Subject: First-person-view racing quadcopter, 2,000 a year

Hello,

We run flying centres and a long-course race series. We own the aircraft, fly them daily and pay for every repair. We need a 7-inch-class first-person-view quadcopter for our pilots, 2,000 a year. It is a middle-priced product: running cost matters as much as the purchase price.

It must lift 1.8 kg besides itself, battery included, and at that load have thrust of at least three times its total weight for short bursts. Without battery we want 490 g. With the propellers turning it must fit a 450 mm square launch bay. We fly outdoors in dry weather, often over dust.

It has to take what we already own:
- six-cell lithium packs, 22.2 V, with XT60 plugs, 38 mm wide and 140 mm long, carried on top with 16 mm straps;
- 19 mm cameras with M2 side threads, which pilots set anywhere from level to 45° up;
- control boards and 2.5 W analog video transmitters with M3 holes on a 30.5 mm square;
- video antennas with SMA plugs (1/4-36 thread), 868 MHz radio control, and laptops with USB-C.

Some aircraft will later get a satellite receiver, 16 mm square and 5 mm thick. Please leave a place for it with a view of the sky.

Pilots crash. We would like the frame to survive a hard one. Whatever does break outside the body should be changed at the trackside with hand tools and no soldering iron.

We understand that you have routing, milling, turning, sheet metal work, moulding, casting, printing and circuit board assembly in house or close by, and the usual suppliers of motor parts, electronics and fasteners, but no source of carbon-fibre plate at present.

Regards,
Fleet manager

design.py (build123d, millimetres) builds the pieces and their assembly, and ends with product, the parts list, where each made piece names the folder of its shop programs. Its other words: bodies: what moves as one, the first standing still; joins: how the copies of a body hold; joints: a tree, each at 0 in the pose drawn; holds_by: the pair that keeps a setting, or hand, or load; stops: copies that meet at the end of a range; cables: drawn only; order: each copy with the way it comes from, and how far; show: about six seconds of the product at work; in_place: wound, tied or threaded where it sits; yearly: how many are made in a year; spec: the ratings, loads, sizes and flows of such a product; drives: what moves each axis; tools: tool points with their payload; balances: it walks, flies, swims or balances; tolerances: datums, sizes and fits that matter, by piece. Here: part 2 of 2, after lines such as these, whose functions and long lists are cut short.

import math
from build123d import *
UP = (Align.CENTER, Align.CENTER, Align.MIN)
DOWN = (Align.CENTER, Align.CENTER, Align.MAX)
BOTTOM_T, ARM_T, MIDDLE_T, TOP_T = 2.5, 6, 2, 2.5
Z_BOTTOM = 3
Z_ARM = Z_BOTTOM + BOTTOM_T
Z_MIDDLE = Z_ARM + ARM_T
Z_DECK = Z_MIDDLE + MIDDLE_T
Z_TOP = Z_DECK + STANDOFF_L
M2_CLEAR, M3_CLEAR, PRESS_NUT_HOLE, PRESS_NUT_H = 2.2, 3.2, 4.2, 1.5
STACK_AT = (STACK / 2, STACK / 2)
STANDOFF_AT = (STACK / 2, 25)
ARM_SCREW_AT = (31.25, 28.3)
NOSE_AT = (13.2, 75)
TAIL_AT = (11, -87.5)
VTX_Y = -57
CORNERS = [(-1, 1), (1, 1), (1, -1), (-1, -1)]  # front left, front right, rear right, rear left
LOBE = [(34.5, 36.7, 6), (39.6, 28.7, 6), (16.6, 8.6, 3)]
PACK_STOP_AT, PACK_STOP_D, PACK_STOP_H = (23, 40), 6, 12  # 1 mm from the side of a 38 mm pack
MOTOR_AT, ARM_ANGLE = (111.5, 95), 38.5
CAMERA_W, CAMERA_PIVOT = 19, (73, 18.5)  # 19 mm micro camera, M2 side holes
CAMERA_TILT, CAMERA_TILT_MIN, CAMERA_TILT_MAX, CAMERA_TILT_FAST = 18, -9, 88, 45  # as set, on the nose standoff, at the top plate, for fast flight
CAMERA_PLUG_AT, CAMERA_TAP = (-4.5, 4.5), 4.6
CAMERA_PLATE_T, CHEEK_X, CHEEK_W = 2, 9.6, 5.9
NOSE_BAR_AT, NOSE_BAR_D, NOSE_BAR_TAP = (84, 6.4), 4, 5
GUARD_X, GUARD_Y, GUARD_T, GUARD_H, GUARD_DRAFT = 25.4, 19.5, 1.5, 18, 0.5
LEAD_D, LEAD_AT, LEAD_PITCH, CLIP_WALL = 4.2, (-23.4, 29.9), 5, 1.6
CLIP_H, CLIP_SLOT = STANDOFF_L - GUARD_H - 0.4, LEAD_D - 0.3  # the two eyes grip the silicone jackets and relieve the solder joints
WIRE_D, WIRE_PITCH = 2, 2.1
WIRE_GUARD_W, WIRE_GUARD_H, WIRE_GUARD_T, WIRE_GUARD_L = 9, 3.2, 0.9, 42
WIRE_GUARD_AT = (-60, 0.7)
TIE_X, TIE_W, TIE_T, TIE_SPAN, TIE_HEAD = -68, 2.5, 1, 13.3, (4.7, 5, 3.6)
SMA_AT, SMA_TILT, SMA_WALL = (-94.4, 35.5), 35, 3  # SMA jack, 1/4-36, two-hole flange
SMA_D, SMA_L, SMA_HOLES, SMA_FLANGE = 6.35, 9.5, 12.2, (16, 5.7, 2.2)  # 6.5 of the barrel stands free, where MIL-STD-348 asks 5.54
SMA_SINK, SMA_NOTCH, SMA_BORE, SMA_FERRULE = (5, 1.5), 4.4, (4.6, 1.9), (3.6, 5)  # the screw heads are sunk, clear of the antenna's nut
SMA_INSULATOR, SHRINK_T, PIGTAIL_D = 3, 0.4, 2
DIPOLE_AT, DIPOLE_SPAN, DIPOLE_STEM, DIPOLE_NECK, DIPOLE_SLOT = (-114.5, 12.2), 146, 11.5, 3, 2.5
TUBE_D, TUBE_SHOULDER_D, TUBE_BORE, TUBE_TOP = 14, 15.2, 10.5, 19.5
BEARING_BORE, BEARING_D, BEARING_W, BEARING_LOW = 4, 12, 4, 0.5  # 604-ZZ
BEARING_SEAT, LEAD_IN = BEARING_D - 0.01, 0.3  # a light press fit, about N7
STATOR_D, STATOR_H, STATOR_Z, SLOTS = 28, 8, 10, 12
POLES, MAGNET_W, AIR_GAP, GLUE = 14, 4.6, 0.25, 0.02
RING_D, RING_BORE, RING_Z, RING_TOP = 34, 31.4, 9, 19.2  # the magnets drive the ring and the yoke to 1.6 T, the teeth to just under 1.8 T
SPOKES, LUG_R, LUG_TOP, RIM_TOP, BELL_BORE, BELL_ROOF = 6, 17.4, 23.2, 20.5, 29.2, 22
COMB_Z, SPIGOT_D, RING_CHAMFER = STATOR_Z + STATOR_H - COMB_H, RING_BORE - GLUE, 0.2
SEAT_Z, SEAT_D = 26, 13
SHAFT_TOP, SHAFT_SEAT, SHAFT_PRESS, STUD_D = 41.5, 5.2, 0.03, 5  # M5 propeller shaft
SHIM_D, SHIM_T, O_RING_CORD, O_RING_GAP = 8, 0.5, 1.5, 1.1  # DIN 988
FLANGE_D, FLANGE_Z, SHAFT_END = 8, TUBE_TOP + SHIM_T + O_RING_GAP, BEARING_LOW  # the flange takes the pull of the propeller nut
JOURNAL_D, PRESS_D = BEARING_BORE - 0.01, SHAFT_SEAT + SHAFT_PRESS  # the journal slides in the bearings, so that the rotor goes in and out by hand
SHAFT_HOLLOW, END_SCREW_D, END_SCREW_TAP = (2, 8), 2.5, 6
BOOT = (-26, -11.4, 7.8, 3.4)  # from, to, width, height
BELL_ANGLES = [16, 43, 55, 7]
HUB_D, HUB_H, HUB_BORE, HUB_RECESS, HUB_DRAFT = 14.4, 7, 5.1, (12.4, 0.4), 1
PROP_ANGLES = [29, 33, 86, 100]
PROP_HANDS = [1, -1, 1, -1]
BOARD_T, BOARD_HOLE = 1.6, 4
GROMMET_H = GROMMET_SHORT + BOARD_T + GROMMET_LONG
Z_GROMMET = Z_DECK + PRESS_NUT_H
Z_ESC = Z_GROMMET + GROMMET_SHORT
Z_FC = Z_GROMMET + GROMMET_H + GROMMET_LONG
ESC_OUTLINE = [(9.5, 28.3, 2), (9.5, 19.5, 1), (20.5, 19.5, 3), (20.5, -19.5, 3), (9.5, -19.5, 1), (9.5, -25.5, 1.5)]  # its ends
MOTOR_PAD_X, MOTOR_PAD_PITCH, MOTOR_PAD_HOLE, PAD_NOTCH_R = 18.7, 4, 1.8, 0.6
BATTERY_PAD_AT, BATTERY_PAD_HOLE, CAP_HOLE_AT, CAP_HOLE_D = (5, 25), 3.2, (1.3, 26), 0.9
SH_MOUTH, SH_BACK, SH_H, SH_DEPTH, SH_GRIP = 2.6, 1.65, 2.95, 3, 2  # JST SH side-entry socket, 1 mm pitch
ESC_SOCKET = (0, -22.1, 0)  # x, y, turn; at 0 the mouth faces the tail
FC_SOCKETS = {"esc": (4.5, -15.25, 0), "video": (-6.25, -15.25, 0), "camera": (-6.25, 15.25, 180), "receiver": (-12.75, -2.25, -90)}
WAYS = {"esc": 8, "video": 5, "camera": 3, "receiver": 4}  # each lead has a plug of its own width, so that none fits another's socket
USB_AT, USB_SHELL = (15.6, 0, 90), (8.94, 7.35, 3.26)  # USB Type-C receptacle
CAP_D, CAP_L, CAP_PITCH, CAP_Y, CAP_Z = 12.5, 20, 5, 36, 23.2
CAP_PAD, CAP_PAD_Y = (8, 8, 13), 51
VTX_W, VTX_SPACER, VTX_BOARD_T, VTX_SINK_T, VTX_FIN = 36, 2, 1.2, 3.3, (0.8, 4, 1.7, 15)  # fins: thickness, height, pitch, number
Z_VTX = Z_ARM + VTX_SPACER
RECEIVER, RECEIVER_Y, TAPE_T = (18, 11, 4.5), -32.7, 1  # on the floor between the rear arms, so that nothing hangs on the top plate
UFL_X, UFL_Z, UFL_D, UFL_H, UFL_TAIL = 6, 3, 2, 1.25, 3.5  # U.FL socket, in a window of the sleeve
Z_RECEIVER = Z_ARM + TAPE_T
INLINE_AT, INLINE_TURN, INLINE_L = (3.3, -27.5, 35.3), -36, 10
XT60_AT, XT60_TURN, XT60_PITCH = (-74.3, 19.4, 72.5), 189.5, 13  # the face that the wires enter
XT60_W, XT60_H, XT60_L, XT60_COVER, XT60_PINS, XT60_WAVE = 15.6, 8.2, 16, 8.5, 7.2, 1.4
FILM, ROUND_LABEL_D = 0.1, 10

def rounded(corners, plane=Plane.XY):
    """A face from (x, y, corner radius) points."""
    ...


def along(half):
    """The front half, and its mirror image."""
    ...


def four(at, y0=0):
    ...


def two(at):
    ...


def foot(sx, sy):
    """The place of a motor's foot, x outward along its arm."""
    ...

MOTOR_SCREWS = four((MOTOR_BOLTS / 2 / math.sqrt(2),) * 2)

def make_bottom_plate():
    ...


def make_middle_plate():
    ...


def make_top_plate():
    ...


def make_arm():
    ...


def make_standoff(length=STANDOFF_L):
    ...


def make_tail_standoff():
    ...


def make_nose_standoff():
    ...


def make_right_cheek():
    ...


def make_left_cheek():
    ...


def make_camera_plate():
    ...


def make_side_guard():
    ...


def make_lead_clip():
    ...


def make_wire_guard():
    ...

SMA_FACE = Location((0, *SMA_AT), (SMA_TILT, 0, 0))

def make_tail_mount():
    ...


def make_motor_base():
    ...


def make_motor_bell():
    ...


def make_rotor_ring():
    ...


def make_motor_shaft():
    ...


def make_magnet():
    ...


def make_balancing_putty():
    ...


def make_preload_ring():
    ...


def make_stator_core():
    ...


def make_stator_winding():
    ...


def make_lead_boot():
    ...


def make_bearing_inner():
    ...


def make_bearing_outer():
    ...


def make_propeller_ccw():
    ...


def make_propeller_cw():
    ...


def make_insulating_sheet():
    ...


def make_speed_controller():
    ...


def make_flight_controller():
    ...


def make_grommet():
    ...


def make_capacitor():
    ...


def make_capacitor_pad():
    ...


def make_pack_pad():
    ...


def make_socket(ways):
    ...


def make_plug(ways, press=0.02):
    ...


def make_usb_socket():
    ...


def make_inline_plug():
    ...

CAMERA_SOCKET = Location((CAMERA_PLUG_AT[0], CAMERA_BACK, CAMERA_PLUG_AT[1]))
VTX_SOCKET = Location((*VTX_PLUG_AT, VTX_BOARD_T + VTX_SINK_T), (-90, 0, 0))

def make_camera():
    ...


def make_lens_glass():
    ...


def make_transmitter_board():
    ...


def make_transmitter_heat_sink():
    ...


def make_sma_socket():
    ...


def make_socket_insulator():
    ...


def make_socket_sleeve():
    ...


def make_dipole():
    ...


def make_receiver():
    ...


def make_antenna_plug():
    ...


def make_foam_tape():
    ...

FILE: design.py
def xt60_seam():
    """The cover's side of the wavy seam, with a lobe over each pin."""
    low = XT60_COVER - XT60_WAVE
    return rounded(along([(low, 0, 3), (XT60_COVER + 0.4, XT60_PINS / 2, 3), (low, XT60_PINS, 2), (low, XT60_W, 0), (-1, XT60_W, 0)]))


def xt60_section(inset=0):
    w, h = XT60_W / 2 - inset, XT60_H / 2 - inset
    return rounded([(-w, -h, 0.5), (w - 2.6, -h, 0.5), (w, 2.6 - h, 0.5), (w, h - 2.6, 0.5), (w - 2.6, h, 0.5), (-w, h, 0.5)], Plane.YZ)


def make_battery_plug():
    with BuildPart() as plug:  # XT60 male, its mouth toward +x
        extrude(Pos(X=XT60_COVER - XT60_WAVE) * xt60_section(), XT60_L + XT60_WAVE)
        extrude(xt60_seam(), XT60_H, both=True, mode=Mode.SUBTRACT)
        extrude(Pos(X=XT60_COVER + XT60_L) * xt60_section(0.7), -8, mode=Mode.SUBTRACT)
        with Locations((XT60_COVER + 2.5, 0, XT60_H / 2), (XT60_COVER + 2.5, 0, -XT60_H / 2)):
            Box(2.2, XT60_W, 0.8, mode=Mode.SUBTRACT)  # grip
        with Locations(Plane.YZ.offset(XT60_COVER + 1)), GridLocations(XT60_PINS, 0, 2, 1):
            Cylinder(3.5 / 2, XT60_L - 2, align=UP)
    return plug.part


def make_plug_cover():
    with BuildPart() as cover:
        with BuildSketch(Plane.YZ):
            RectangleRounded(XT60_W - 1.2, XT60_H - 1, 2.5)
        with BuildSketch(Plane.YZ.offset(XT60_COVER)):
            RectangleRounded(XT60_W, XT60_H, 2.5)
        loft()
        extrude(xt60_seam(), XT60_H, both=True, mode=Mode.INTERSECT)
        with Locations((XT60_COVER / 2, 0, 0)), GridLocations(1.8, 0, 3, 1):
            Box(0.6, 8, XT60_H + 0.1)  # grip ribs
        with Locations(Plane.YZ), GridLocations(XT60_PINS, 0, 2, 1):
            Hole(LEAD_D / 2 + 0.1, 2 * XT60_COVER)
    return cover.part


# Small bought parts

def make_cable_tie():
    half, r = TIE_SPAN / 2, WIRE_GUARD_H / 2
    slopes = {side: 2 * math.atan(r / (half - side * WIRE_GUARD_AT[1] - WIRE_GUARD_W / 2 + r)) for side in (1, -1)}
    loop = rounded([(-half, 0, 0), (-half, -ARM_T, 0), (half, -ARM_T, 0), (half, 0, 0),
                    *[(side * (half - WIRE_GUARD_H / math.tan(slope)), WIRE_GUARD_H, r) for side, slope in slopes.items()]], Plane.YZ)
    with BuildPart() as tie:  # drawn closed round the arm and its wire guard
        extrude(Face(loop.outer_wire().offset_2d(TIE_T), [loop.outer_wire()]), TIE_W / 2, both=True)
        with BuildSketch(Plane.XY.offset(-ARM_T - 0.05)), Locations((0, half - 0.2)):
            RectangleRounded(*TIE_HEAD[:2], 0.8)
        extrude(amount=-TIE_HEAD[2])
    return tie.part


def make_label(width, length):
    with BuildPart() as label:
        with BuildSketch():
            RectangleRounded(width, length, 0.6)
        extrude(amount=FILM)
    return label.part


def make_round_label():
    with BuildPart() as label:
        Cylinder(ROUND_LABEL_D / 2, FILM, align=DOWN)
    return label.part


def make_usb_seal():
    top, x = Z_FC + BOARD_T + USB_SHELL[2], ESC_OUTLINE[2][0] + 0.3
    inner = [(-12, Z_BOTTOM), (LOBE[2][0] + 0.1, Z_BOTTOM), (x, Z_DECK), (x, top), (13, top)]
    outer = [(-12, Z_BOTTOM - FILM), (LOBE[2][0] + 0.18, Z_BOTTOM - FILM), (x + FILM, Z_DECK), (x + FILM, top + FILM), (13, top + FILM)]
    with BuildPart() as seal:  # a film band from the floor over the USB socket, torn off at first use
        with BuildSketch(Plane.XZ):
            Polygon(*outer, *inner[::-1], align=None)
        extrude(amount=4.7, both=True)
    return seal.part


def make_prop_nut():
    with BuildPart() as nut:  # DIN 6926 M5
        Cylinder(11.8 / 2, 1, align=UP)
        with Locations((0, 0, 1)):
            Cone(11.8 / 2, 4, 0.8, align=UP)
        with BuildSketch():
            RegularPolygon(8 / 2, 6, major_radius=False)
        extrude(amount=5)
        Cylinder(7.7 / 2, 7, align=UP)
        fillet(nut.edges().group_by(Axis.Z)[-1], 0.8)
        Hole(STUD_D / 2)
    return nut.part


def make_button_screw(d, length):
    head, high, key = {2.5: (4.7, 1.4, 1.5), 3: (5.7, 1.65, 2)}[d]
    with BuildPart() as screw:  # ISO 7380
        with BuildSketch(Plane.XZ):
            with BuildLine():
                Polyline((0.2 * head, high), (0, high), (0, -length), (0.38 * d, -length), (d / 2, 0.12 * d - length), (d / 2, 0), (head / 2, 0), (head / 2, 0.15 * high))
                RadiusArc((head / 2, 0.15 * high), (0.2 * head, high), -0.55 * head)
            make_face()
        revolve(axis=Axis.Z)
        with BuildSketch(Plane.XY.offset(high)):
            RegularPolygon(key / 2, 6, major_radius=False)
        extrude(amount=-0.65 * high, mode=Mode.SUBTRACT)
    return screw.part


def make_pan_screw(length):
    with BuildPart() as screw:  # ISO 7045 M2
        Cylinder(4 / 2, 1.6, align=UP)
        fillet(screw.edges().group_by(Axis.Z)[-1], 0.8)
        Cylinder(2 / 2, length, align=DOWN)
        with Locations((0, 0, 1.6)), PolarLocations(0, 2, angular_range=180):
            Box(2.1, 0.5, 1, align=DOWN, mode=Mode.SUBTRACT)
    return screw.part


def make_nut(locking=False):
    with BuildPart() as nut:  # ISO 4032 or ISO 10511 M3
        with BuildSketch():
            RegularPolygon(5.5 / 2, 6, major_radius=False)
        extrude(amount=2.4)
        if locking:
            Cylinder(5.2 / 2, 4, align=UP)
            fillet(nut.edges().group_by(Axis.Z)[-1], 0.6)
        Hole(3 / 2)
    return nut.part


def make_press_nut():
    with BuildPart() as nut:
        Cylinder(6.3 / 2, PRESS_NUT_H, align=UP)
        Cylinder(PRESS_NUT_HOLE / 2, 0.9, align=DOWN)
        Hole(3 / 2)
    return nut.part


def make_washer(bore, outside, thick):
    with BuildPart() as washer:
        Cylinder(outside / 2, thick, align=UP)
        Hole(bore / 2)
    return washer.part


# Places

def up(at, z, turn=0):
    return Location((*at, z), (0, 0, turn))


def down(at, z):
    return Location((*at, z), (180, 0, 0))


def sideways(side, x, at):
    """On the left (-1) or right (1) of the nose, z outward."""
    return Location((side * x, *at), (0, side * 90, 0))


def on_board(spot, z):
    return up(spot[:2], z + BOARD_T, spot[2])


FEET = [foot(*corner) for corner in CORNERS]
BELLS = [up(at, Z_MIDDLE, turn) for at, turn in zip(four(MOTOR_AT), BELL_ANGLES)]
PROPS = [up(at, Z_MIDDLE + SEAT_Z, turn) for at, turn in zip(four(MOTOR_AT), PROP_ANGLES)]
SIDES = [sx * sy for sx, sy in CORNERS]  # -1 where the arm is turned over
CAMERA = Location((0, *CAMERA_PIVOT), (CAMERA_TILT, 0, 0))
VTX = up((0, VTX_Y), Z_VTX)
SMA = SMA_FACE * Pos(Z=-SMA_WALL)
XT60 = Location(XT60_AT, (0, 0, XT60_TURN)) * Rot(Y=-XT60_PITCH)
INLINE = Location(INLINE_AT, (0, 0, INLINE_TURN))
UFL = Pos(UFL_X, RECEIVER_Y, Z_RECEIVER + UFL_Z)
MOUTH = Pos(0, -SH_MOUTH, 1.5)
WIDE_SOCKETS = [on_board(ESC_SOCKET, Z_ESC), on_board(FC_SOCKETS["esc"], Z_FC)]
SOCKETS = {name: on_board(FC_SOCKETS[name], Z_FC) for name in ("video", "camera", "receiver")}
VIDEO_PLUGS = [SOCKETS["video"] * MOUTH, VTX * VTX_SOCKET]
CAMERA_PLUGS = [SOCKETS["camera"] * MOUTH, CAMERA * CAMERA_SOCKET]
RECEIVER_PLUG = SOCKETS["receiver"] * MOUTH

if __name__ == "__main__":
    arm, standoff, tail_standoff, camera_plate = make_arm(), make_standoff(), make_tail_standoff(), make_camera_plate()
    side_guard, wire_guard, cable_tie = make_side_guard(), make_wire_guard(), make_cable_tie()
    base, bell, ring, shaft, magnet = make_motor_base(), make_motor_bell(), make_rotor_ring(), make_motor_shaft(), make_magnet()
    core, winding, boot, inner, outer = make_stator_core(), make_stator_winding(), make_lead_boot(), make_bearing_inner(), make_bearing_outer()
    putty, preload_ring, shim = make_balancing_putty(), make_preload_ring(), make_washer(BEARING_BORE + 0.06, SHIM_D, SHIM_T)
    propeller_cw, propeller_ccw, prop_nut = make_propeller_cw(), make_propeller_ccw(), make_prop_nut()
    grommet, wide_socket = make_grommet(), make_socket(WAYS["esc"])
    pack_stop, pack_pad = make_washer(3, PACK_STOP_D, PACK_STOP_H), make_pack_pad()
    wide_plug, video_plug, camera_plug = make_plug(WAYS["esc"]), make_plug(WAYS["video"]), make_plug(WAYS["camera"])
    m3 = {length: make_button_screw(3, length) for length in (8, 10, 12, 16, 32)}
    small_screw, camera_screw, nose_screw = make_button_screw(2.5, 5), make_pan_screw(6), make_pan_screw(10)
    nut, lock_nut, press_nut, end_washer, spacer = make_nut(), make_nut(True), make_press_nut(), make_washer(2.7, 6, 0.5), make_washer(3.2, 6, VTX_SPACER)
    bearing_zs = BEARING_LOW, TUBE_TOP - BEARING_W
    assembly = Compound(children=[
        Pos(Z=Z_BOTTOM) * make_bottom_plate(),  # Bottom plate-1
        Pos(Z=Z_MIDDLE) * make_middle_plate(),  # Middle plate-1
        Pos(Z=Z_TOP) * make_top_plate(),  # Top plate-1
        *[place * (Pos(Z=-ARM_T) if side > 0 else Rot(X=180)) * arm for place, side in zip(FEET, SIDES)],  # Arm
        *[up(at, Z_DECK) * standoff for at in four(STANDOFF_AT)],  # Standoff
        *[up(at, Z_ARM) * tail_standoff for at in two(TAIL_AT)],  # Tail standoff
        sideways(1, -CAMERA_W / 2, NOSE_BAR_AT) * make_nose_standoff(),  # Nose standoff-1
        Pos(X=CHEEK_X) * make_right_cheek(),  # Right cheek-1
        Pos(X=-CHEEK_X) * make_left_cheek(),  # Left cheek-1
        *[Plane.YZ.offset(x).location * camera_plate for x in (-CAMERA_W / 2 - CAMERA_PLATE_T, CAMERA_W / 2)],  # Camera plate
        *[up((0, 0), Z_DECK, turn) * side_guard for turn in (180, 0)],  # Side guard
        Pos(Z=Z_DECK + GUARD_H) * make_lead_clip(),  # Lead clip-1
        Pos() * make_tail_mount(),  # Tail mount-1
        *[place * Pos(WIRE_GUARD_AT[0], side * WIRE_GUARD_AT[1]) * wire_guard for place, side in zip(FEET, SIDES)],  # Wire guard
        *[place * Pos(X=TIE_X) * Rot(Z=90 - 90 * side) * cable_tie for place, side in zip(FEET, SIDES)],  # Cable tie
        *[place * base for place in FEET],  # Motor base
        *[place * core for place in FEET],  # Stator core
        *[place * winding for place in FEET],  # Stator winding
        *[place * boot for place in FEET],  # Lead boot
        *[place * Pos(Z=z) * outer for place in FEET for z in bearing_zs],  # Bearing outer ring
        *[place * Pos(Z=z) * inner for place in FEET for z in bearing_zs],  # Bearing inner ring
        *[place * bell for place in BELLS],  # Motor bell
        *[place * ring for place in BELLS],  # Rotor ring
        *[place * Rot(Z=k * 360 / POLES) * magnet for place in BELLS for k in range(0, POLES, 2)],  # North magnet
        *[place * Rot(Z=k * 360 / POLES) * magnet for place in BELLS for k in range(1, POLES, 2)],  # South magnet
        *[place * Rot(Z=180 / POLES) * putty for place in BELLS],  # Balancing putty
        *[place * shaft for place in BELLS],  # Motor shaft
        *[place * Pos(Z=FLANGE_Z - O_RING_GAP / 2) * preload_ring for place in BELLS],  # Preload ring
        *[place * Pos(Z=TUBE_TOP) * shim for place in BELLS],  # Shim ring
        *[place * end_washer for place in BELLS],  # End washer
        *[place * down((0, 0), 0) * small_screw for place in BELLS],  # End screw with thread lock
        *[place * propeller_cw for place, hand in zip(PROPS, PROP_HANDS) if hand < 0],  # Propeller CW
        *[place * propeller_ccw for place, hand in zip(PROPS, PROP_HANDS) if hand > 0],  # Propeller CCW
        *[place * Pos(Z=HUB_H - HUB_RECESS[1]) * prop_nut for place in PROPS],  # Propeller lock nut
        *[place * down(at, -ARM_T) * m3[10] for place in FEET for at in MOTOR_SCREWS],  # Motor screw with thread lock
        *[down(at, Z_BOTTOM) * press_nut for at in four(ARM_SCREW_AT)],  # Press nut
        *[up(at, Z_DECK) * press_nut for at in four(STACK_AT)],  # Press nut
        *[up(at, Z_DECK) * m3[12] for at in four(ARM_SCREW_AT)],  # Arm screw with thread lock
        *[down(at, Z_BOTTOM) * m3[16] for at in four(STANDOFF_AT)],  # Standoff screw with thread lock
        *[down(at, Z_BOTTOM) * m3[32] for at in four(STACK_AT)],  # Stack screw with thread lock
        *[down(at, Z_BOTTOM) * m3[8] for at in two(NOSE_AT) + two(TAIL_AT)],  # Floor screw with thread lock
        *[up(at, Z_TOP + TOP_T) * m3[8] for at in four(STANDOFF_AT) + two(NOSE_AT) + two(TAIL_AT)],  # Top screw with locking patch
        *[up(at, Z_TOP + TOP_T) * pack_stop for at in four(PACK_STOP_AT)],  # Pack stop
        *[down(at, Z_TOP) * m3[8] for at in four(PACK_STOP_AT)],  # Stop screw with locking patch
        *[up((0, 0), Z_TOP + TOP_T, turn) * pack_pad for turn in (0, 180)],  # Pack pad
        *[sideways(side, CHEEK_X + CHEEK_W, NOSE_BAR_AT) * nose_screw for side in (-1, 1)],  # Nose screw with locking patch
        *[sideways(side, CAMERA_W / 2 + CAMERA_PLATE_T, CAMERA_PIVOT) * camera_screw for side in (-1, 1)],  # Camera screw with locking patch
        CAMERA * make_camera(),  # Camera-1
        CAMERA * make_lens_glass(),  # Lens glass-1
        Pos(Z=Z_DECK) * make_insulating_sheet(),  # Insulating sheet-1
        Pos(Z=Z_ESC) * make_speed_controller(),  # Speed controller-1
        Pos(Z=Z_FC) * make_flight_controller(),  # Flight controller-1
        *[up(at, Z_GROMMET) * grommet for at in four(STACK_AT)],  # Grommet
        *[down(at, Z_GROMMET + 2 * GROMMET_H) * grommet for at in four(STACK_AT)],  # Grommet
        *[up(at, Z_GROMMET + 2 * GROMMET_H) * lock_nut for at in four(STACK_AT)],  # Stack lock nut
        Pos(0, CAP_Y, CAP_Z) * make_capacitor(),  # Capacitor-1
        Pos(0, CAP_PAD_Y, Z_ARM) * make_capacitor_pad(),  # Capacitor pad-1
        *[place * wide_socket for place in WIDE_SOCKETS],  # Stack socket
        *[place * MOUTH * wide_plug for place in WIDE_SOCKETS],  # Stack plug
        SOCKETS["video"] * make_socket(WAYS["video"]),  # Video socket-1
        *[place * video_plug for place in VIDEO_PLUGS],  # Video plug
        SOCKETS["camera"] * make_socket(WAYS["camera"]),  # Camera socket-1
        *[place * camera_plug for place in CAMERA_PLUGS],  # Camera plug
        SOCKETS["receiver"] * make_socket(WAYS["receiver"]),  # Signal socket-1
        RECEIVER_PLUG * make_plug(WAYS["receiver"]),  # Signal plug-1
        on_board(USB_AT, Z_FC) * make_usb_socket(),  # USB socket-1
        INLINE * make_inline_plug(),  # In-line plug-1
        *[up(at, Z_ARM) * spacer for at in four(STACK_AT, VTX_Y)],  # Transmitter spacer
        VTX * make_transmitter_board(),  # Transmitter board-1
        VTX * make_transmitter_heat_sink(),  # Transmitter heat sink-1
        *[up(at, Z_VTX + VTX_BOARD_T + VTX_SINK_T) * m3[12] for at in four(STACK_AT, VTX_Y)],  # Transmitter screw with thread lock
        *[down(at, Z_BOTTOM) * nut for at in four(STACK_AT, VTX_Y)],  # Transmitter nut
        SMA * make_sma_socket(),  # Antenna socket-1
        SMA * Pos(Z=SMA_L - SMA_BORE[1] - SMA_INSULATOR) * make_socket_insulator(),  # Socket insulator-1
        SMA * Pos(Z=-SMA_FLANGE[2]) * make_socket_sleeve(),  # Socket sleeve-1
        *[SMA_FACE * Pos(x, 0, -SMA_SINK[1]) * small_screw for x in (-SMA_HOLES / 2, SMA_HOLES / 2)],  # Socket screw with thread lock
        Pos(0, *DIPOLE_AT) * make_dipole(),  # Dipole antenna-1
        Pos(0, RECEIVER_Y, Z_ARM) * make_foam_tape(),  # Foam tape-1
        Pos(0, RECEIVER_Y, Z_RECEIVER) * make_receiver(),  # Receiver-1
        UFL * make_antenna_plug(),  # Antenna plug-1
        XT60 * make_battery_plug(),  # Battery plug-1
        XT60 * make_plug_cover(),  # Battery plug cover-1
        XT60 * Pos(XT60_COVER + 10.2, 12, XT60_H / 2) * make_label(9, 39),  # Battery tag-1
        Pos(0, 16.3, Z_TOP + TOP_T) * make_label(24.5, 12.4),  # Warning label-1
        Pos(0, -5.1, Z_TOP + TOP_T) * make_label(20.4, 30),  # Balance label-1
        Pos(0, -46.1, Z_BOTTOM) * make_round_label(),  # Inspection label-1
        Pos() * make_usb_seal(),  # USB seal-1
    ])


# Wiring

def wire(d, colour, *points):
    """A cable on the frame through (x, y, z) points; each runs on toward its neighbours unless it is given a body and a direction."""
    spots = [Vector(p[1] if isinstance(p[0], str) else p) for p in points]
    through = []
    for k, (p, at) in enumerate(zip(points, spots)):
        legs = [(b - a).normalized() for a, b in zip(spots[max(k - 1, 0):k + 1], spots[max(k - 1, 0) + 1:k + 2])]
        body, way = (p[0], Vector(p[2])) if isinstance(p[0], str) else ("frame", sum(legs, Vector()))
        through.append([body, [round(v, 2) for v in at], [round(v, 3) for v in way.normalized()]])
    return {"d": d, "finish": f"{colour} plastic", "through": through}


def end(place, at, way, body="frame"):
    """A cable's point and direction, given in the coordinates of a placed piece."""
    start = (place * Pos(*at)).position
    return body, start, (place * Pos(*(Vector(at) + Vector(way)))).position - start


MOTOR_WAYS = {  # front right: in a bundle past the standoff, then side by side and flat on the speed controller, 3 below the flight controller
    -1: [(33, 38.5, 14.3), (19, 33.4, 16.1), (11.8, 29.6, 19.4), (9.9, 23.7, 20.1), (10.8, 16, 21.2), (13.2, 11.4, 21.4)],
    0: [(33, 40.8, 14.6), (19, 35.2, 18.1), (11.2, 29.7, 21.8), (9.3, 24.5, 22.3), (8.2, 15.3, 21.3), (11.1, 9.4, 21.4)],
    1: [(33, 43.3, 14.1), (18, 37.4, 16.2), (10.8, 31.6, 23.1), (8.2, 25.6, 23.8), (5.6, 17.3, 21.3), (7.6, 7.5, 21.4)],
}


def motor_wire(corner, k):
    """Phase k (-1, 0, 1) of a motor: through its boot, under the guard, round the standoff and over the board to its pad."""
    (sx, sy), place = corner, foot(*corner)
    v, shift, lying = sx * sy * k * WIRE_PITCH, sx * sy * WIRE_GUARD_AT[1], WIRE_D / 2 + 0.05
    pad = (1.5 - k) * MOTOR_PAD_PITCH
    return wire(WIRE_D, "black", end(place, (BOOT[1], v, BOOT[3] / 2), (-1, 0, 0)), end(place, (BOOT[0], v, BOOT[3] / 2), (-1, 0, 0)),
                *[end(place, (WIRE_GUARD_AT[0] + x, v + shift, lying), (-1, 0, 0)) for x in (WIRE_GUARD_L / 2, -WIRE_GUARD_L / 2)],
                *[(sx * x, sy * y, z) for x, y, z in MOTOR_WAYS[k]], ("frame", (sx * MOTOR_PAD_X, sy * pad, Z_ESC + BOARD_T + WIRE_D / 2), (sx, 0, -0.5)))


def battery_wire(side, colour, way):
    y = LEAD_AT[1] + side * LEAD_PITCH / 2
    return wire(LEAD_D, colour, ("frame", (side * BATTERY_PAD_AT[0], BATTERY_PAD_AT[1], Z_ESC + BOARD_T + LEAD_D / 2), (0, 1, 0)), *way,
                *[("frame", (LEAD_AT[0], y, z), (0, 0, 1)) for z in (Z_TOP - CLIP_H, Z_TOP - 1)], (-30, y - 1.2, 47.5), (-46, 24.6 + side * 3.2, 57.8),
                end(XT60, (0, -side * XT60_PINS / 2, 0), (1, 0, 0)), end(XT60, (XT60_COVER, -side * XT60_PINS / 2, 0), (1, 0, 0)))


def harness(colours, *points):
    """Signal wires side by side, from pin 1; None is an empty way. Each point is a function of a wire's offset, or (x, y, z, direction of the offset)."""
    wires = []
    for k, colour in enumerate(colours):
        s = k - (len(colours) - 1) / 2
        if colour:
            wires.append(wire(0.8, colour, *[p(s) if callable(p) else tuple(Vector(p[:3]) + Vector(p[3]).normalized() * 0.9 * s) for p in points]))
    return wires


def leaves(plug, sense=1, body="frame"):
    return lambda s: end(plug, (sense * s, -SH_GRIP, 0), (0, -1, 0), body)


def enters(plug, sense=1, body="frame"):
    return lambda s: end(plug, (sense * s, -SH_GRIP, 0), (0, 1, 0), body)


X, BACK_X, BACK_Y = (1, 0, 0), (-1, 0, 0), (0, -1, 0)
VIDEO_COLOURS = ["white", "yellow", "red", "black"]

# Rails. Battery: six-cell lithium polymer, 22.2 V (25.2 full), XT60 and two 12 AWG wires to the speed controller; 4 x 40 A for seconds,
#   8 A in a hover, 20 A with the full load. The speed controller and the transmitter are cooled by the air that passes through the open body in flight.
#   At 4 x 23 A the speed controller loses 10 W, 2.4 W of it in its supply copper: 30 to 50 K in that air, and too much for more than seconds in still air.
#   Each motor: a three-phase bridge of the speed controller, two 1.2 milliohm switches in series, three 18 AWG wires. No brake or encoder: the idle phase gives the rotor's position.
#   Gate rail 10 V, 0.1 A and logic rail 3.3 V, 0.1 A: regulators on the speed controller.
#   Flight controller: battery, two grounds, four motor signals and the current reading through the eight-wire harness.
#   12 V, 0.85 A from the flight controller: video transmitter, with video and a control line, on a five-way plug with one way empty. 5 V, 0.4 A: camera, on a three-way plug.
#   4.5 V, through one diode from the 5 V rail and one from USB, so that USB feeds nothing back to the battery: receiver, on a four-way plug, and 3.3 V for processor and sensors.
#   There is no fuse, stop button or switch: disarming or loss of the radio link stops the motors, and the plug isolates.
cables = [
    *[motor_wire(corner, k) for corner in CORNERS for k in (-1, 0, 1)],
    battery_wire(1, "red", [(3.5, 30.3, 20.7), (-4.5, 35.7, 13.8), (-15.7, 41.3, 16.6), (-23.2, 36.6, 22.7)]),
    battery_wire(-1, "black", [(-6.4, 32.5, 23.1), (-11.1, 36.2, 23.5), (-17.2, 35.6, 23.5), (-22.2, 30, 25.9)]),
    *harness(["red", "black", "white", "white", "white", "white", "yellow", "black"], leaves(WIDE_SOCKETS[0] * MOUTH), (1, -29.8, 24, X), (3.4, -26, 27.6, X),
             enters(WIDE_SOCKETS[1] * MOUTH)),
    *harness([*VIDEO_COLOURS, None], leaves(VIDEO_PLUGS[0]), lambda s: end(INLINE, (-INLINE_L / 2, s + 0.5, 0), X)),
    *harness([*VIDEO_COLOURS, None], lambda s: end(INLINE, (INLINE_L / 2, s + 0.5, 0), X), (11.5, -37, 33.5, X), (10.5, -50, 28, X), (6.5, -64, 25, X),
             enters(VIDEO_PLUGS[1])),
    *harness(["yellow", "red", "black"], leaves(CAMERA_PLUGS[0]), (-8.5, 30, 32.5, BACK_X), (-9.5, 41, 32, BACK_X), (-10, 46, 23, BACK_X), (-8.5, 49.5, 14, BACK_X),
             (-6.5, 56, 15.5, BACK_X), enters(CAMERA_PLUGS[1], -1, "camera")),  # the loop is slack for the camera's tilt
    *harness(VIDEO_COLOURS, leaves(RECEIVER_PLUG), (-20.6, -2.3, 31.6, BACK_Y), (-17.3, -2.3, 35, BACK_Y), (-11, -6.5, 35.5, (-1, -0.7, 0)), (-9, -22, 35.5, BACK_X),
             (-8, -33.5, 31, BACK_X), (-6.5, -36.5, 21, BACK_X), lambda s: ("frame", (-6 - s, RECEIVER_Y - 3, Z_RECEIVER + RECEIVER[2]), (0, 0, -1))),
    wire(1.1, "black", end(UFL, (-UFL_TAIL, 0, 1.3), (-1, 0, 0)), (-1, -34.2, 12.6), (-2, -39.3, 17.2), (-1, -55, 18), (0, -72, 17.8), (3.5, -86, 16),
         ("frame", (0, DIPOLE_AT[0] + DIPOLE_STEM, DIPOLE_AT[1]), (0, -1, 0))),
    wire(PIGTAIL_D, "#d9a98c", ("frame", (0, VTX_Y - VTX_W / 2 - 4, Z_VTX + VTX_BOARD_T + VTX_SINK_T / 2), (0, -1, 0)), (-2.1, -89.9, 12.6), (-4.9, -96, 21.2),
         (-5.6, -88.3, 29.6), (-7.8, -80.8, 33.5), (-7.1, -74.9, 29.5), (-3.5, -74.9, 23.5), (-0.1, -80.9, 21.4), end(SMA, (0, 0, -SMA_FLANGE[2] - SMA_FERRULE[1]), (0, 0, 1))),
]


# Product

def copies(name, first, count=1):
    return [f"{name}-{first + k}" for k in range(count)]


def put(names, way=(0, 0, 1), travel=40):
    return {"put": [names] if isinstance(names, str) else names, "from": list(way), "travel": travel}


def made(name, material, finish):
    return {name: {"folder": name.lower().replace(" ", "_"), "material": material, "finish": finish}}


def bought(name, what, material, finish, grams, **more):
    return {name: {"bought": what, "material": material, "finish": finish, "grams": grams, **more}}


def tapped(d, pitch, start, stop):
    return {"male": False, "d": d, "pitch": pitch, "from": list(start), "to": list(stop)}


BELOW, LEFT, RIGHT = (0, 0, -1), (-1, 0, 0), (1, 0, 0)
SMA_WAY = (0, -math.sin(math.radians(SMA_TILT)), math.cos(math.radians(SMA_TILT)))
LAMINATE, CARBON, BLACK = "phenolic laminate", "#2c2c2e plastic", "#141414 paint"
ROTORS = ["front left rotor", "front right rotor", "rear right rotor", "rear left rotor"]
PROP_COPIES = ["Propeller CCW-1", "Propeller CW-1", "Propeller CCW-2", "Propeller CW-2"]
FC_SOCKET_COPIES = ["Stack socket-2", "USB socket-1", "Video socket-1", "Camera socket-1", "Signal socket-1"]
STATOR = "wound stator 2808 for a brushless outrunner motor, 12 slots, 1100 KV, with 18 AWG leads"
BEARING = "ball bearing 604-ZZ, 4 x 12 x 4"
MAGNET = "arc magnet N52H, 4.6 x 8 x 1.4, nickel plated, radially magnetised"
CAMERA_UNIT = "analog FPV camera 19 x 19, 1.7 mm lens, 5 V 0.6 W"
VTX_UNIT = "analog video transmitter 5.8 GHz 2.5 W, 7 to 36 V, 30.5 pattern, with heat sink"
SMA_UNIT = "SMA jack with two-hole flange and 9.5 mm barrel, on an RG178 pigtail"
XT60_UNIT = "XT60H male battery plug, 60 A, with cover"


def magnets(n, poles=("North", "South")):
    return [name for pole in poles for name in copies(f"{pole} magnet", POLES // 2 * (n - 1) + 1, POLES // 2)]


def bearing(n):
    return [f"Bearing outer ring-{n}", f"Bearing inner ring-{n}"]


def motor_steps(n):
    return [
        # The poles alternate, and are proved with a field probe. The cured rotor is spun on its journal and balanced to G6.3, 0.08 g mm
        {"group": f"rotor {n}", "steps": [put(f"Motor bell-{n}"), put(f"Motor shaft-{n}", BELOW), put(f"Rotor ring-{n}", BELOW),
                                          put(magnets(n, ["North"]), BELOW), put(magnets(n, ["South"]), BELOW), put(f"Balancing putty-{n}", BELOW),
                                          put(f"Preload ring-{n}", BELOW), put(f"Shim ring-{n}", BELOW)]},
        {"group": f"motor {n}", "steps": [put(f"Motor base-{n}"), put(bearing(2 * n - 1), BELOW), put(bearing(2 * n)),
                                          put([f"Stator core-{n}", f"Stator winding-{n}", f"Lead boot-{n}"]), put(f"@rotor {n}"),
                                          put(f"End washer-{n}", BELOW), put(f"End screw with thread lock-{n}", BELOW)]},
    ]


def plug_step(name, place):
    return put(name, end(place, (0, 0, 0), (0, -1, 0))[2], 4)


product = {
    "name": "FPV quadcopter, 7 inch",
    "yearly": 2000,
    "balances": True,
    "pieces": {
        **made("Bottom plate", LAMINATE, CARBON), **made("Middle plate", LAMINATE, CARBON), **made("Top plate", LAMINATE, CARBON),
        **made("Arm", "FR4", CARBON), **made("Camera plate", LAMINATE, CARBON),
        **made("Standoff", "aluminium 6061-T6", "black anodised"), **made("Tail standoff", "aluminium 6061-T6", "black anodised"),
        **made("Nose standoff", "aluminium 6061-T6", "black anodised"),
        **made("Right cheek", "aluminium 7075-T6", "black anodised"), **made("Left cheek", "aluminium 7075-T6", "black anodised"),
        **made("Side guard", "PC", "black plastic"), **made("Wire guard", "PC", "clear"),
        **made("Lead clip", "PA12", "black plastic"), **made("Tail mount", "PA12", "black plastic"),
        **made("Motor base", "aluminium 7075-T6", "black anodised"), **made("Motor bell", "aluminium 7075-T6", "black anodised"),
        **made("Rotor ring", "mild steel S235", BLACK),
        **made("Motor shaft", "stainless steel 420", "stainless steel"),
        **made("Propeller CW", "PC", "#262523 plastic"), **made("Propeller CCW", "PC", "#262523 plastic"),
        **made("Insulating sheet", "PC", "black plastic"),
        **made("Speed controller", "FR4", "black plastic"), **made("Flight controller", "FR4", "black plastic"),
        **bought("Stator core", STATOR, "electrical steel", "blackened steel", 15.4),
        **bought("Stator winding", STATOR, "copper", "copper", 12.6),
        **bought("Lead boot", STATOR, "polyolefin", "black rubber", 0.2),
        **bought("North magnet", f"{MAGNET}, north pole on the hollow face, ends marked red", "neodymium", "nickel", 0.4),
        **bought("South magnet", f"{MAGNET}, south pole on the hollow face", "neodymium", "nickel", 0.4),
        **bought("Balancing putty", "two-part epoxy balancing putty for rotors, 150 C", "epoxy resin", "#2f5fa8 plastic", 0.02),
        **bought("Shim ring", "shim ring 4 x 8 x 0.5, steel, DIN 988", "steel strip, cold rolled", "steel", 0.148),
        "Preload ring": {"bought": "ORING 4x1.5", "material": "silicone", "finish": "black rubber"},  # 50 Shore A
        **bought("Bearing outer ring", BEARING, "bearing steel", "steel", 1.6),
        **bought("Bearing inner ring", BEARING, "bearing steel", "steel", 0.5),
        **bought("Propeller lock nut", "flanged nylon-insert lock nut M5, DIN 6926", "steel", "blackened steel", 1.9, threads=[tapped(5, 0.8, (0, 0, 0), (0, 0, 7))]),
        **bought("Cable tie", "cable tie 2.5 x 100, nylon, 80 N", "pa66", "black plastic", 0.15, flexible=True),
        **bought("Camera", CAMERA_UNIT, "ABS", "black plastic", 8.5,
                 threads=[tapped(2, 0.4, (side * CAMERA_W / 2, 0, 0), (side * (CAMERA_W / 2 - CAMERA_TAP), 0, 0)) for side in (-1, 1)]),
        **bought("Lens glass", CAMERA_UNIT, "glass", "#1a2230 plastic", 0.3),
        **bought("Grommet", "silicone damping grommet M3 for a 4 mm board hole", "silicone", "black rubber", 0.13),
        **bought("Capacitor", "low-ESR electrolytic capacitor 1000 uF 35 V, 12.5 x 20", "aluminium", "black plastic", 3.8),
        **bought("Capacitor pad", "foam block 8 x 8 x 13, self-adhesive at both ends", "foam", "black rubber", 0.1),
        **bought("Pack pad", "firm EVA foam pad 34 x 16 x 3, self-adhesive, notched at two corners", "foam", "black rubber", 0.2),
        **bought("Pack stop", "round threaded spacer M3 x 12, outside 6, nylon", "PA6", "black plastic", 0.3, threads=[tapped(3, 0.5, (0, 0, 0), (0, 0, PACK_STOP_H))]),
        **bought("Stack socket", "JST SH socket SM08B-SRSS-TB, 8 ways", "PA6", "white plastic", 0.15),
        **bought("Stack plug", "JST SH plug SHR-08V-S, 8 ways", "PA6", "white plastic", 0.1),
        **bought("Signal socket", "JST SH socket SM04B-SRSS-TB, 4 ways", "PA6", "white plastic", 0.1),
        **bought("Signal plug", "JST SH plug SHR-04V-S, 4 ways", "PA6", "white plastic", 0.06),
        **bought("Video socket", "JST SH socket SM05B-SRSS-TB, 5 ways", "PA6", "white plastic", 0.11),
        **bought("Video plug", "JST SH plug SHR-05V-S, 5 ways", "PA6", "white plastic", 0.07),
        **bought("Camera socket", "JST SH socket SM03B-SRSS-TB, 3 ways", "PA6", "white plastic", 0.09),
        **bought("Camera plug", "JST SH plug SHR-03V-S, 3 ways", "PA6", "white plastic", 0.05),
        **bought("USB socket", "USB Type-C receptacle, 16 pins", "stainless steel", "steel", 0.6),
        **bought("In-line plug", "wire-to-wire connector pair, 4 ways, 1 mm pitch", "PA6", "white plastic", 0.3),
        **bought("Transmitter board", VTX_UNIT, "FR4", "black plastic", 5),
        **bought("Transmitter heat sink", VTX_UNIT, "aluminium", "black anodised", 13),
        **bought("Transmitter spacer", "round spacer M3 x 2, bore 3.2, outside 6, nylon", "PA6", "black plastic", 0.05),
        **bought("Socket insulator", SMA_UNIT, "PTFE", "white plastic", 0.1),
        **bought("Socket sleeve", SMA_UNIT, "polyolefin", "black rubber", 0.04),
        **bought("Antenna socket", SMA_UNIT, "brass", "gold", 3.5,
                 threads=[tapped(2.5, 0.45, (x, 0, 0), (x, 0, -SMA_FLANGE[2])) for x in (-SMA_HOLES / 2, SMA_HOLES / 2)]),
        **bought("Dipole antenna", "T dipole antenna 868 MHz with coaxial lead", "PVC", "black plastic", 3.4),
        **bought("Receiver", "radio receiver 868 MHz, 5 V 0.5 W, 18 x 11, with U.FL socket, in shrink sleeve", "FR4", "black plastic", 1.3),
        **bought("Antenna plug", "U.FL plug for 1.13 mm coaxial cable", "brass", "gold", 0.04),
        **bought("Foam tape", "double-sided foam tape, 1 mm", "foam", "dark grey plastic", 0.1),
        **bought("Battery plug", XT60_UNIT, "PA6", "#e8b020 plastic", 3.6),
        **bought("Battery plug cover", XT60_UNIT, "PA6", "#606062 plastic", 0.6),
        **bought("Battery tag", "self-adhesive film tag 9 x 39", "PET", "#222222 plastic", 0.05),
        **bought("Warning label", "self-adhesive film label 24.5 x 12.4", "PET", "#b8b400 plastic", 0.04),
        **bought("Balance label", "self-adhesive film label 20.4 x 30", "PET", "#303030 plastic", 0.08),
        **bought("Inspection label", "self-adhesive label, round, 10", "PET", "#e6e8c8 plastic", 0.01),
        **bought("USB seal", "self-adhesive seal label 9.4 x 65", "PET", "#262626 plastic", 0.08),
        "End washer": {"bought": "ISO7089 M2.5"},
        "End screw with thread lock": {"bought": "ISO7380 M2.5x5", "finish": "blackened steel"},
        "Socket screw with thread lock": {"bought": "ISO7380 M2.5x5", "finish": "blackened steel"},
        "Motor screw with thread lock": {"bought": "ISO7380 M3x10", "finish": "steel"},
        "Arm screw with thread lock": {"bought": "ISO7380 M3x12", "finish": "blackened steel"},
        "Transmitter screw with thread lock": {"bought": "ISO7380 M3x12", "finish": "steel"},
        "Standoff screw with thread lock": {"bought": "ISO7380 M3x16", "finish": "steel"},
        "Stack screw with thread lock": {"bought": "ISO7380 M3x32", "finish": "steel"},
        "Floor screw with thread lock": {"bought": "ISO7380 M3x8", "finish": "steel"},
        "Top screw with locking patch": {"bought": "ISO7380 M3x8", "finish": "steel"},  # dry nylon: it lets go before the locked screw under the standoff
        "Stop screw with locking patch": {"bought": "ISO7380 M3x8", "finish": "steel"},
        "Nose screw with locking patch": {"bought": "ISO7045 M2x10", "finish": "blackened steel"},
        "Camera screw with locking patch": {"bought": "ISO7045 M2x6", "finish": "blackened steel"},  # dry nylon: slackened to set the tilt, then tightened again
        "Press nut": {"bought": "CLINCH M3"},  # the broaching kind, whose knurled shank cuts into the laminate
        "Stack lock nut": {"bought": "ISO10511 M3"},
        "Transmitter nut": {"bought": "ISO4032 M3", "finish": "blackened steel"},
    },
    "bodies": {
        "frame": ["Bottom plate-1"],
        **{name: [*[f"{piece}-{n}" for piece in ("Motor bell", "Rotor ring", "Balancing putty", "Motor shaft", "Preload ring", "Shim ring", "End washer",
                                                "End screw with thread lock", "Propeller lock nut")],
                  *magnets(n), *copies("Bearing inner ring", 2 * n - 1, 2), prop] for n, (name, prop) in enumerate(zip(ROTORS, PROP_COPIES), 1)},
        "camera": ["Camera-1", "Lens glass-1", "Camera screw with locking patch-1", "Camera screw with locking patch-2", "Camera plug-2"],
    },
    "joins": [
        # The glue in the motors is epoxy for 150 C; the film pieces and the foam are self-adhesive
        *[join for n in range(1, 5) for join in (
            [f"Motor shaft-{n}", f"Motor bell-{n}", "press"], [f"Rotor ring-{n}", f"Motor bell-{n}", "glue"], [f"Stator core-{n}", f"Motor base-{n}", "glue"],
            *[[name, f"Rotor ring-{n}", "glue"] for name in [*magnets(n), f"Balancing putty-{n}"]],
            *[[name, f"Motor base-{n}", "press"] for name in copies("Bearing outer ring", 2 * n - 1, 2)],
            [f"Press nut-{n}", "Bottom plate-1", "press"], [f"Press nut-{n + 4}", "Middle plate-1", "press"],
            [f"Cable tie-{n}", f"Arm-{n}", "tie"], [f"Cable tie-{n}", f"Wire guard-{n}", "tie"])],
        ["Dipole antenna-1", "Tail mount-1", "snap"],
        *[[name, "Speed controller-1", "solder"] for name in ("Capacitor-1", "Stack socket-1")],
        *[[name, "Flight controller-1", "solder"] for name in FC_SOCKET_COPIES],
        # Plugs hold by the friction of their contacts and pull out by hand; transmitter and camera have sockets of their own
        *[[f"Stack plug-{n}", f"Stack socket-{n}", "press"] for n in (1, 2)],
        *[[f"{lead} plug-1", f"{lead} socket-1", "press"] for lead in ("Video", "Camera", "Signal")],
        ["Video plug-2", "Transmitter heat sink-1", "press"], ["Camera plug-2", "Camera-1", "press"],
        ["Antenna plug-1", "Receiver-1", "press"],
        *[[name, "Top plate-1", "glue"] for name in ("Warning label-1", "Balance label-1", "Pack pad-1", "Pack pad-2")],
        *[[name, "Bottom plate-1", "glue"] for name in ("Foam tape-1", "Inspection label-1", "USB seal-1", "Capacitor pad-1")],
        ["Capacitor-1", "Capacitor pad-1", "glue"], ["Insulating sheet-1", "Middle plate-1", "glue"],
        ["Lens glass-1", "Camera-1", "glue"], ["Receiver-1", "Foam tape-1", "glue"], ["Battery tag-1", "Battery plug-1", "glue"],
    ],
    "joints": [
        *[{"name": name, "type": "hinge", "on": "frame", "moves": name, "at": [*at, Z_MIDDLE + STATOR_Z + STATOR_H / 2], "axis": [0, 0, 1]}
          for name, at in zip(ROTORS, four(MOTOR_AT))],
        {"name": "camera tilt", "type": "hinge", "on": "frame", "moves": "camera", "at": [0, *CAMERA_PIVOT], "axis": [1, 0, 0],
         "range": [CAMERA_TILT_MIN - CAMERA_TILT, CAMERA_TILT_MAX - CAMERA_TILT], "holds_by": ["Camera-1", "Camera plate-2"]},
    ],
    "stops": [{"joint": "camera tilt", "at": CAMERA_TILT_MIN - CAMERA_TILT, "between": ["Camera-1", "Nose standoff-1"]},
              {"joint": "camera tilt", "at": CAMERA_TILT_MAX - CAMERA_TILT, "between": ["Camera-1", "Top plate-1"]}],
    # 8.7 mN m an ampere: 23 A lasting in flight, 40 A peak; at 21,000 rpm a propeller takes 0.28 N m and lifts 21 N
    "drives": [{"joint": name, "by": [f"Stator core-{n}", f"Rotor ring-{n}"], "rated": 0.2, "peak": 0.35, "speed": 21000 * 6, "brake": False}
               for n, name in enumerate(ROTORS, 1)],
    "tools": [{"on": "Top plate-1", "at": [0, 0, Z_TOP + TOP_T], "payload_kg": 1.8}],
    "cables": cables,  # the battery wires are fine-stranded in silicone, and bend round the standoff tighter than three diameters
    "tolerances": {
        "Motor base": {"features": [*[{"at": [BEARING_SEAT / 2, 0, z], "size": "JS7"} for z in (BEARING_LOW + BEARING_W / 2, TUBE_TOP - BEARING_W / 2)],
                                    *[{"at": [(TUBE_BORE + BEARING_D) / 4, 0, z], "place": 0.02} for z in (BEARING_LOW + BEARING_W, TUBE_TOP - BEARING_W)],
                                    {"at": [TUBE_D / 2, 0, STATOR_Z + STATOR_H / 2], "size": "h7"}]},
        "Motor shaft": {"features": [{"at": [JOURNAL_D / 2, 0, TUBE_TOP / 2], "size": "h5"}, {"at": [PRESS_D / 2, 0, BELL_ROOF + 2], "size": "js5"},
                                     {"at": [FLANGE_D / 2 - 1, 0, FLANGE_Z], "place": 0.02}, {"at": [END_SCREW_D / 2 + 0.3, 0, SHAFT_END], "place": 0.02}]},
        "Motor bell": {"features": [{"at": [SHAFT_SEAT / 2, 0, BELL_ROOF + 2], "size": "H6"}, {"at": [SPIGOT_D / 2, 0, RING_TOP - 0.5], "size": "h6"}]},
        "Rotor ring": {"features": [{"at": [RING_BORE / 2, 0, STATOR_Z], "size": "H7"}]},
    },
    "order": [
        *[step for n in range(1, 5) for step in motor_steps(n)],
        {"group": "middle plate", "steps": [put("Middle plate-1"), put(copies("Press nut", 5, 4))]},
        {"group": "speed controller", "steps": [put("Speed controller-1"), put("Stack socket-1"), put("Capacitor-1"), put(copies("Grommet", 1, 4))]},
        {"group": "flight controller", "steps": [put("Flight controller-1"), put(FC_SOCKET_COPIES), put(copies("Grommet", 5, 4))]},
        {"group": "nose", "steps": [put(["Camera-1", "Lens glass-1"]), plug_step("Camera plug-2", CAMERA_PLUGS[1]), put("Nose standoff-1", BELOW),
                                    *[put(name, way) for n, cheek, way in ((1, "Left", LEFT), (2, "Right", RIGHT))
                                      for name in (f"Camera plate-{n}", f"Camera screw with locking patch-{n}", f"{cheek} cheek-1", f"Nose screw with locking patch-{n}")]]},
        {"group": "tail", "steps": [put("Tail mount-1"), put(["Antenna socket-1", "Socket insulator-1", "Socket sleeve-1"], [-v for v in SMA_WAY], 20),
                                    put(copies("Socket screw with thread lock", 1, 2), SMA_WAY), put("Dipole antenna-1", BELOW)]},
        {"group": "top plate", "steps": [put("Top plate-1"), put(copies("Pack stop", 1, 4)), put(copies("Stop screw with locking patch", 1, 4), BELOW),
                                         put(copies("Pack pad", 1, 2))]},
        put("Bottom plate-1"), put(copies("Press nut", 1, 4), BELOW), put(copies("Arm", 1, 4)), put("Foam tape-1"), put("Receiver-1"), put("@middle plate"),
        put(copies("Arm screw with thread lock", 1, 4)), put(copies("Stack screw with thread lock", 1, 4), BELOW),
        put(copies("Standoff screw with thread lock", 1, 4), BELOW), put(copies("Standoff", 1, 4)),
        put(copies("Floor screw with thread lock", 3, 2), BELOW), put(copies("Tail standoff", 1, 2)),
        *[put(f"@motor {n}") for n in range(1, 5)], put(copies("Motor screw with thread lock", 1, 16), BELOW),
        put("Insulating sheet-1"), put("Capacitor pad-1"), put("@speed controller"), plug_step("Stack plug-1", WIDE_SOCKETS[0]),
        # The motor and battery wires are soldered to the speed controller here, before the flight controller covers it
        put("@flight controller"), put(copies("Stack lock nut", 1, 4)), plug_step("Stack plug-2", WIDE_SOCKETS[1]),
        put(copies("Transmitter spacer", 1, 4)), put(["Transmitter board-1", "Transmitter heat sink-1"]),
        put(copies("Transmitter screw with thread lock", 1, 4)), put(copies("Transmitter nut", 1, 4), BELOW),
        put("@nose"), put(copies("Floor screw with thread lock", 1, 2), BELOW), put("@tail"), put("Antenna plug-1"),
        plug_step("Video plug-1", VIDEO_PLUGS[0]), plug_step("Camera plug-1", CAMERA_PLUGS[0]), plug_step("Signal plug-1", RECEIVER_PLUG),
        plug_step("Video plug-2", VIDEO_PLUGS[1]), put("In-line plug-1"),
        # The battery wires are threaded through the clip and the cover, and then soldered to the plug
        put("USB seal-1", RIGHT), put(copies("Side guard", 1, 2)), put("Lead clip-1"), put(["Battery plug-1", "Battery plug cover-1"]),
        put(copies("Wire guard", 1, 4)), {"put": copies("Cable tie", 1, 4), "in_place": "tied"},
        put("@top plate"), put(copies("Top screw with locking patch", 1, 8)),
        put("Warning label-1"), put("Balance label-1"), put("Battery tag-1"), put("Inspection label-1", BELOW),
        put(PROP_COPIES), put(copies("Propeller lock nut", 1, 4)),
    ],
    "show": [
        {"move": {"camera tilt": -CAMERA_TILT}, "seconds": 0.8},
        {"move": {"camera tilt": CAMERA_TILT_FAST - CAMERA_TILT}, "seconds": 1},
        {"move": {name: 360 * hand for name, hand in zip(ROTORS, PROP_HANDS)}, "seconds": 1.5},
        {"move": {name: 2880 * hand for name, hand in zip(ROTORS, PROP_HANDS)}, "seconds": 3, "steady": True},
    ],
    "spec": {"grams": 490, "volts": 22.2},
}
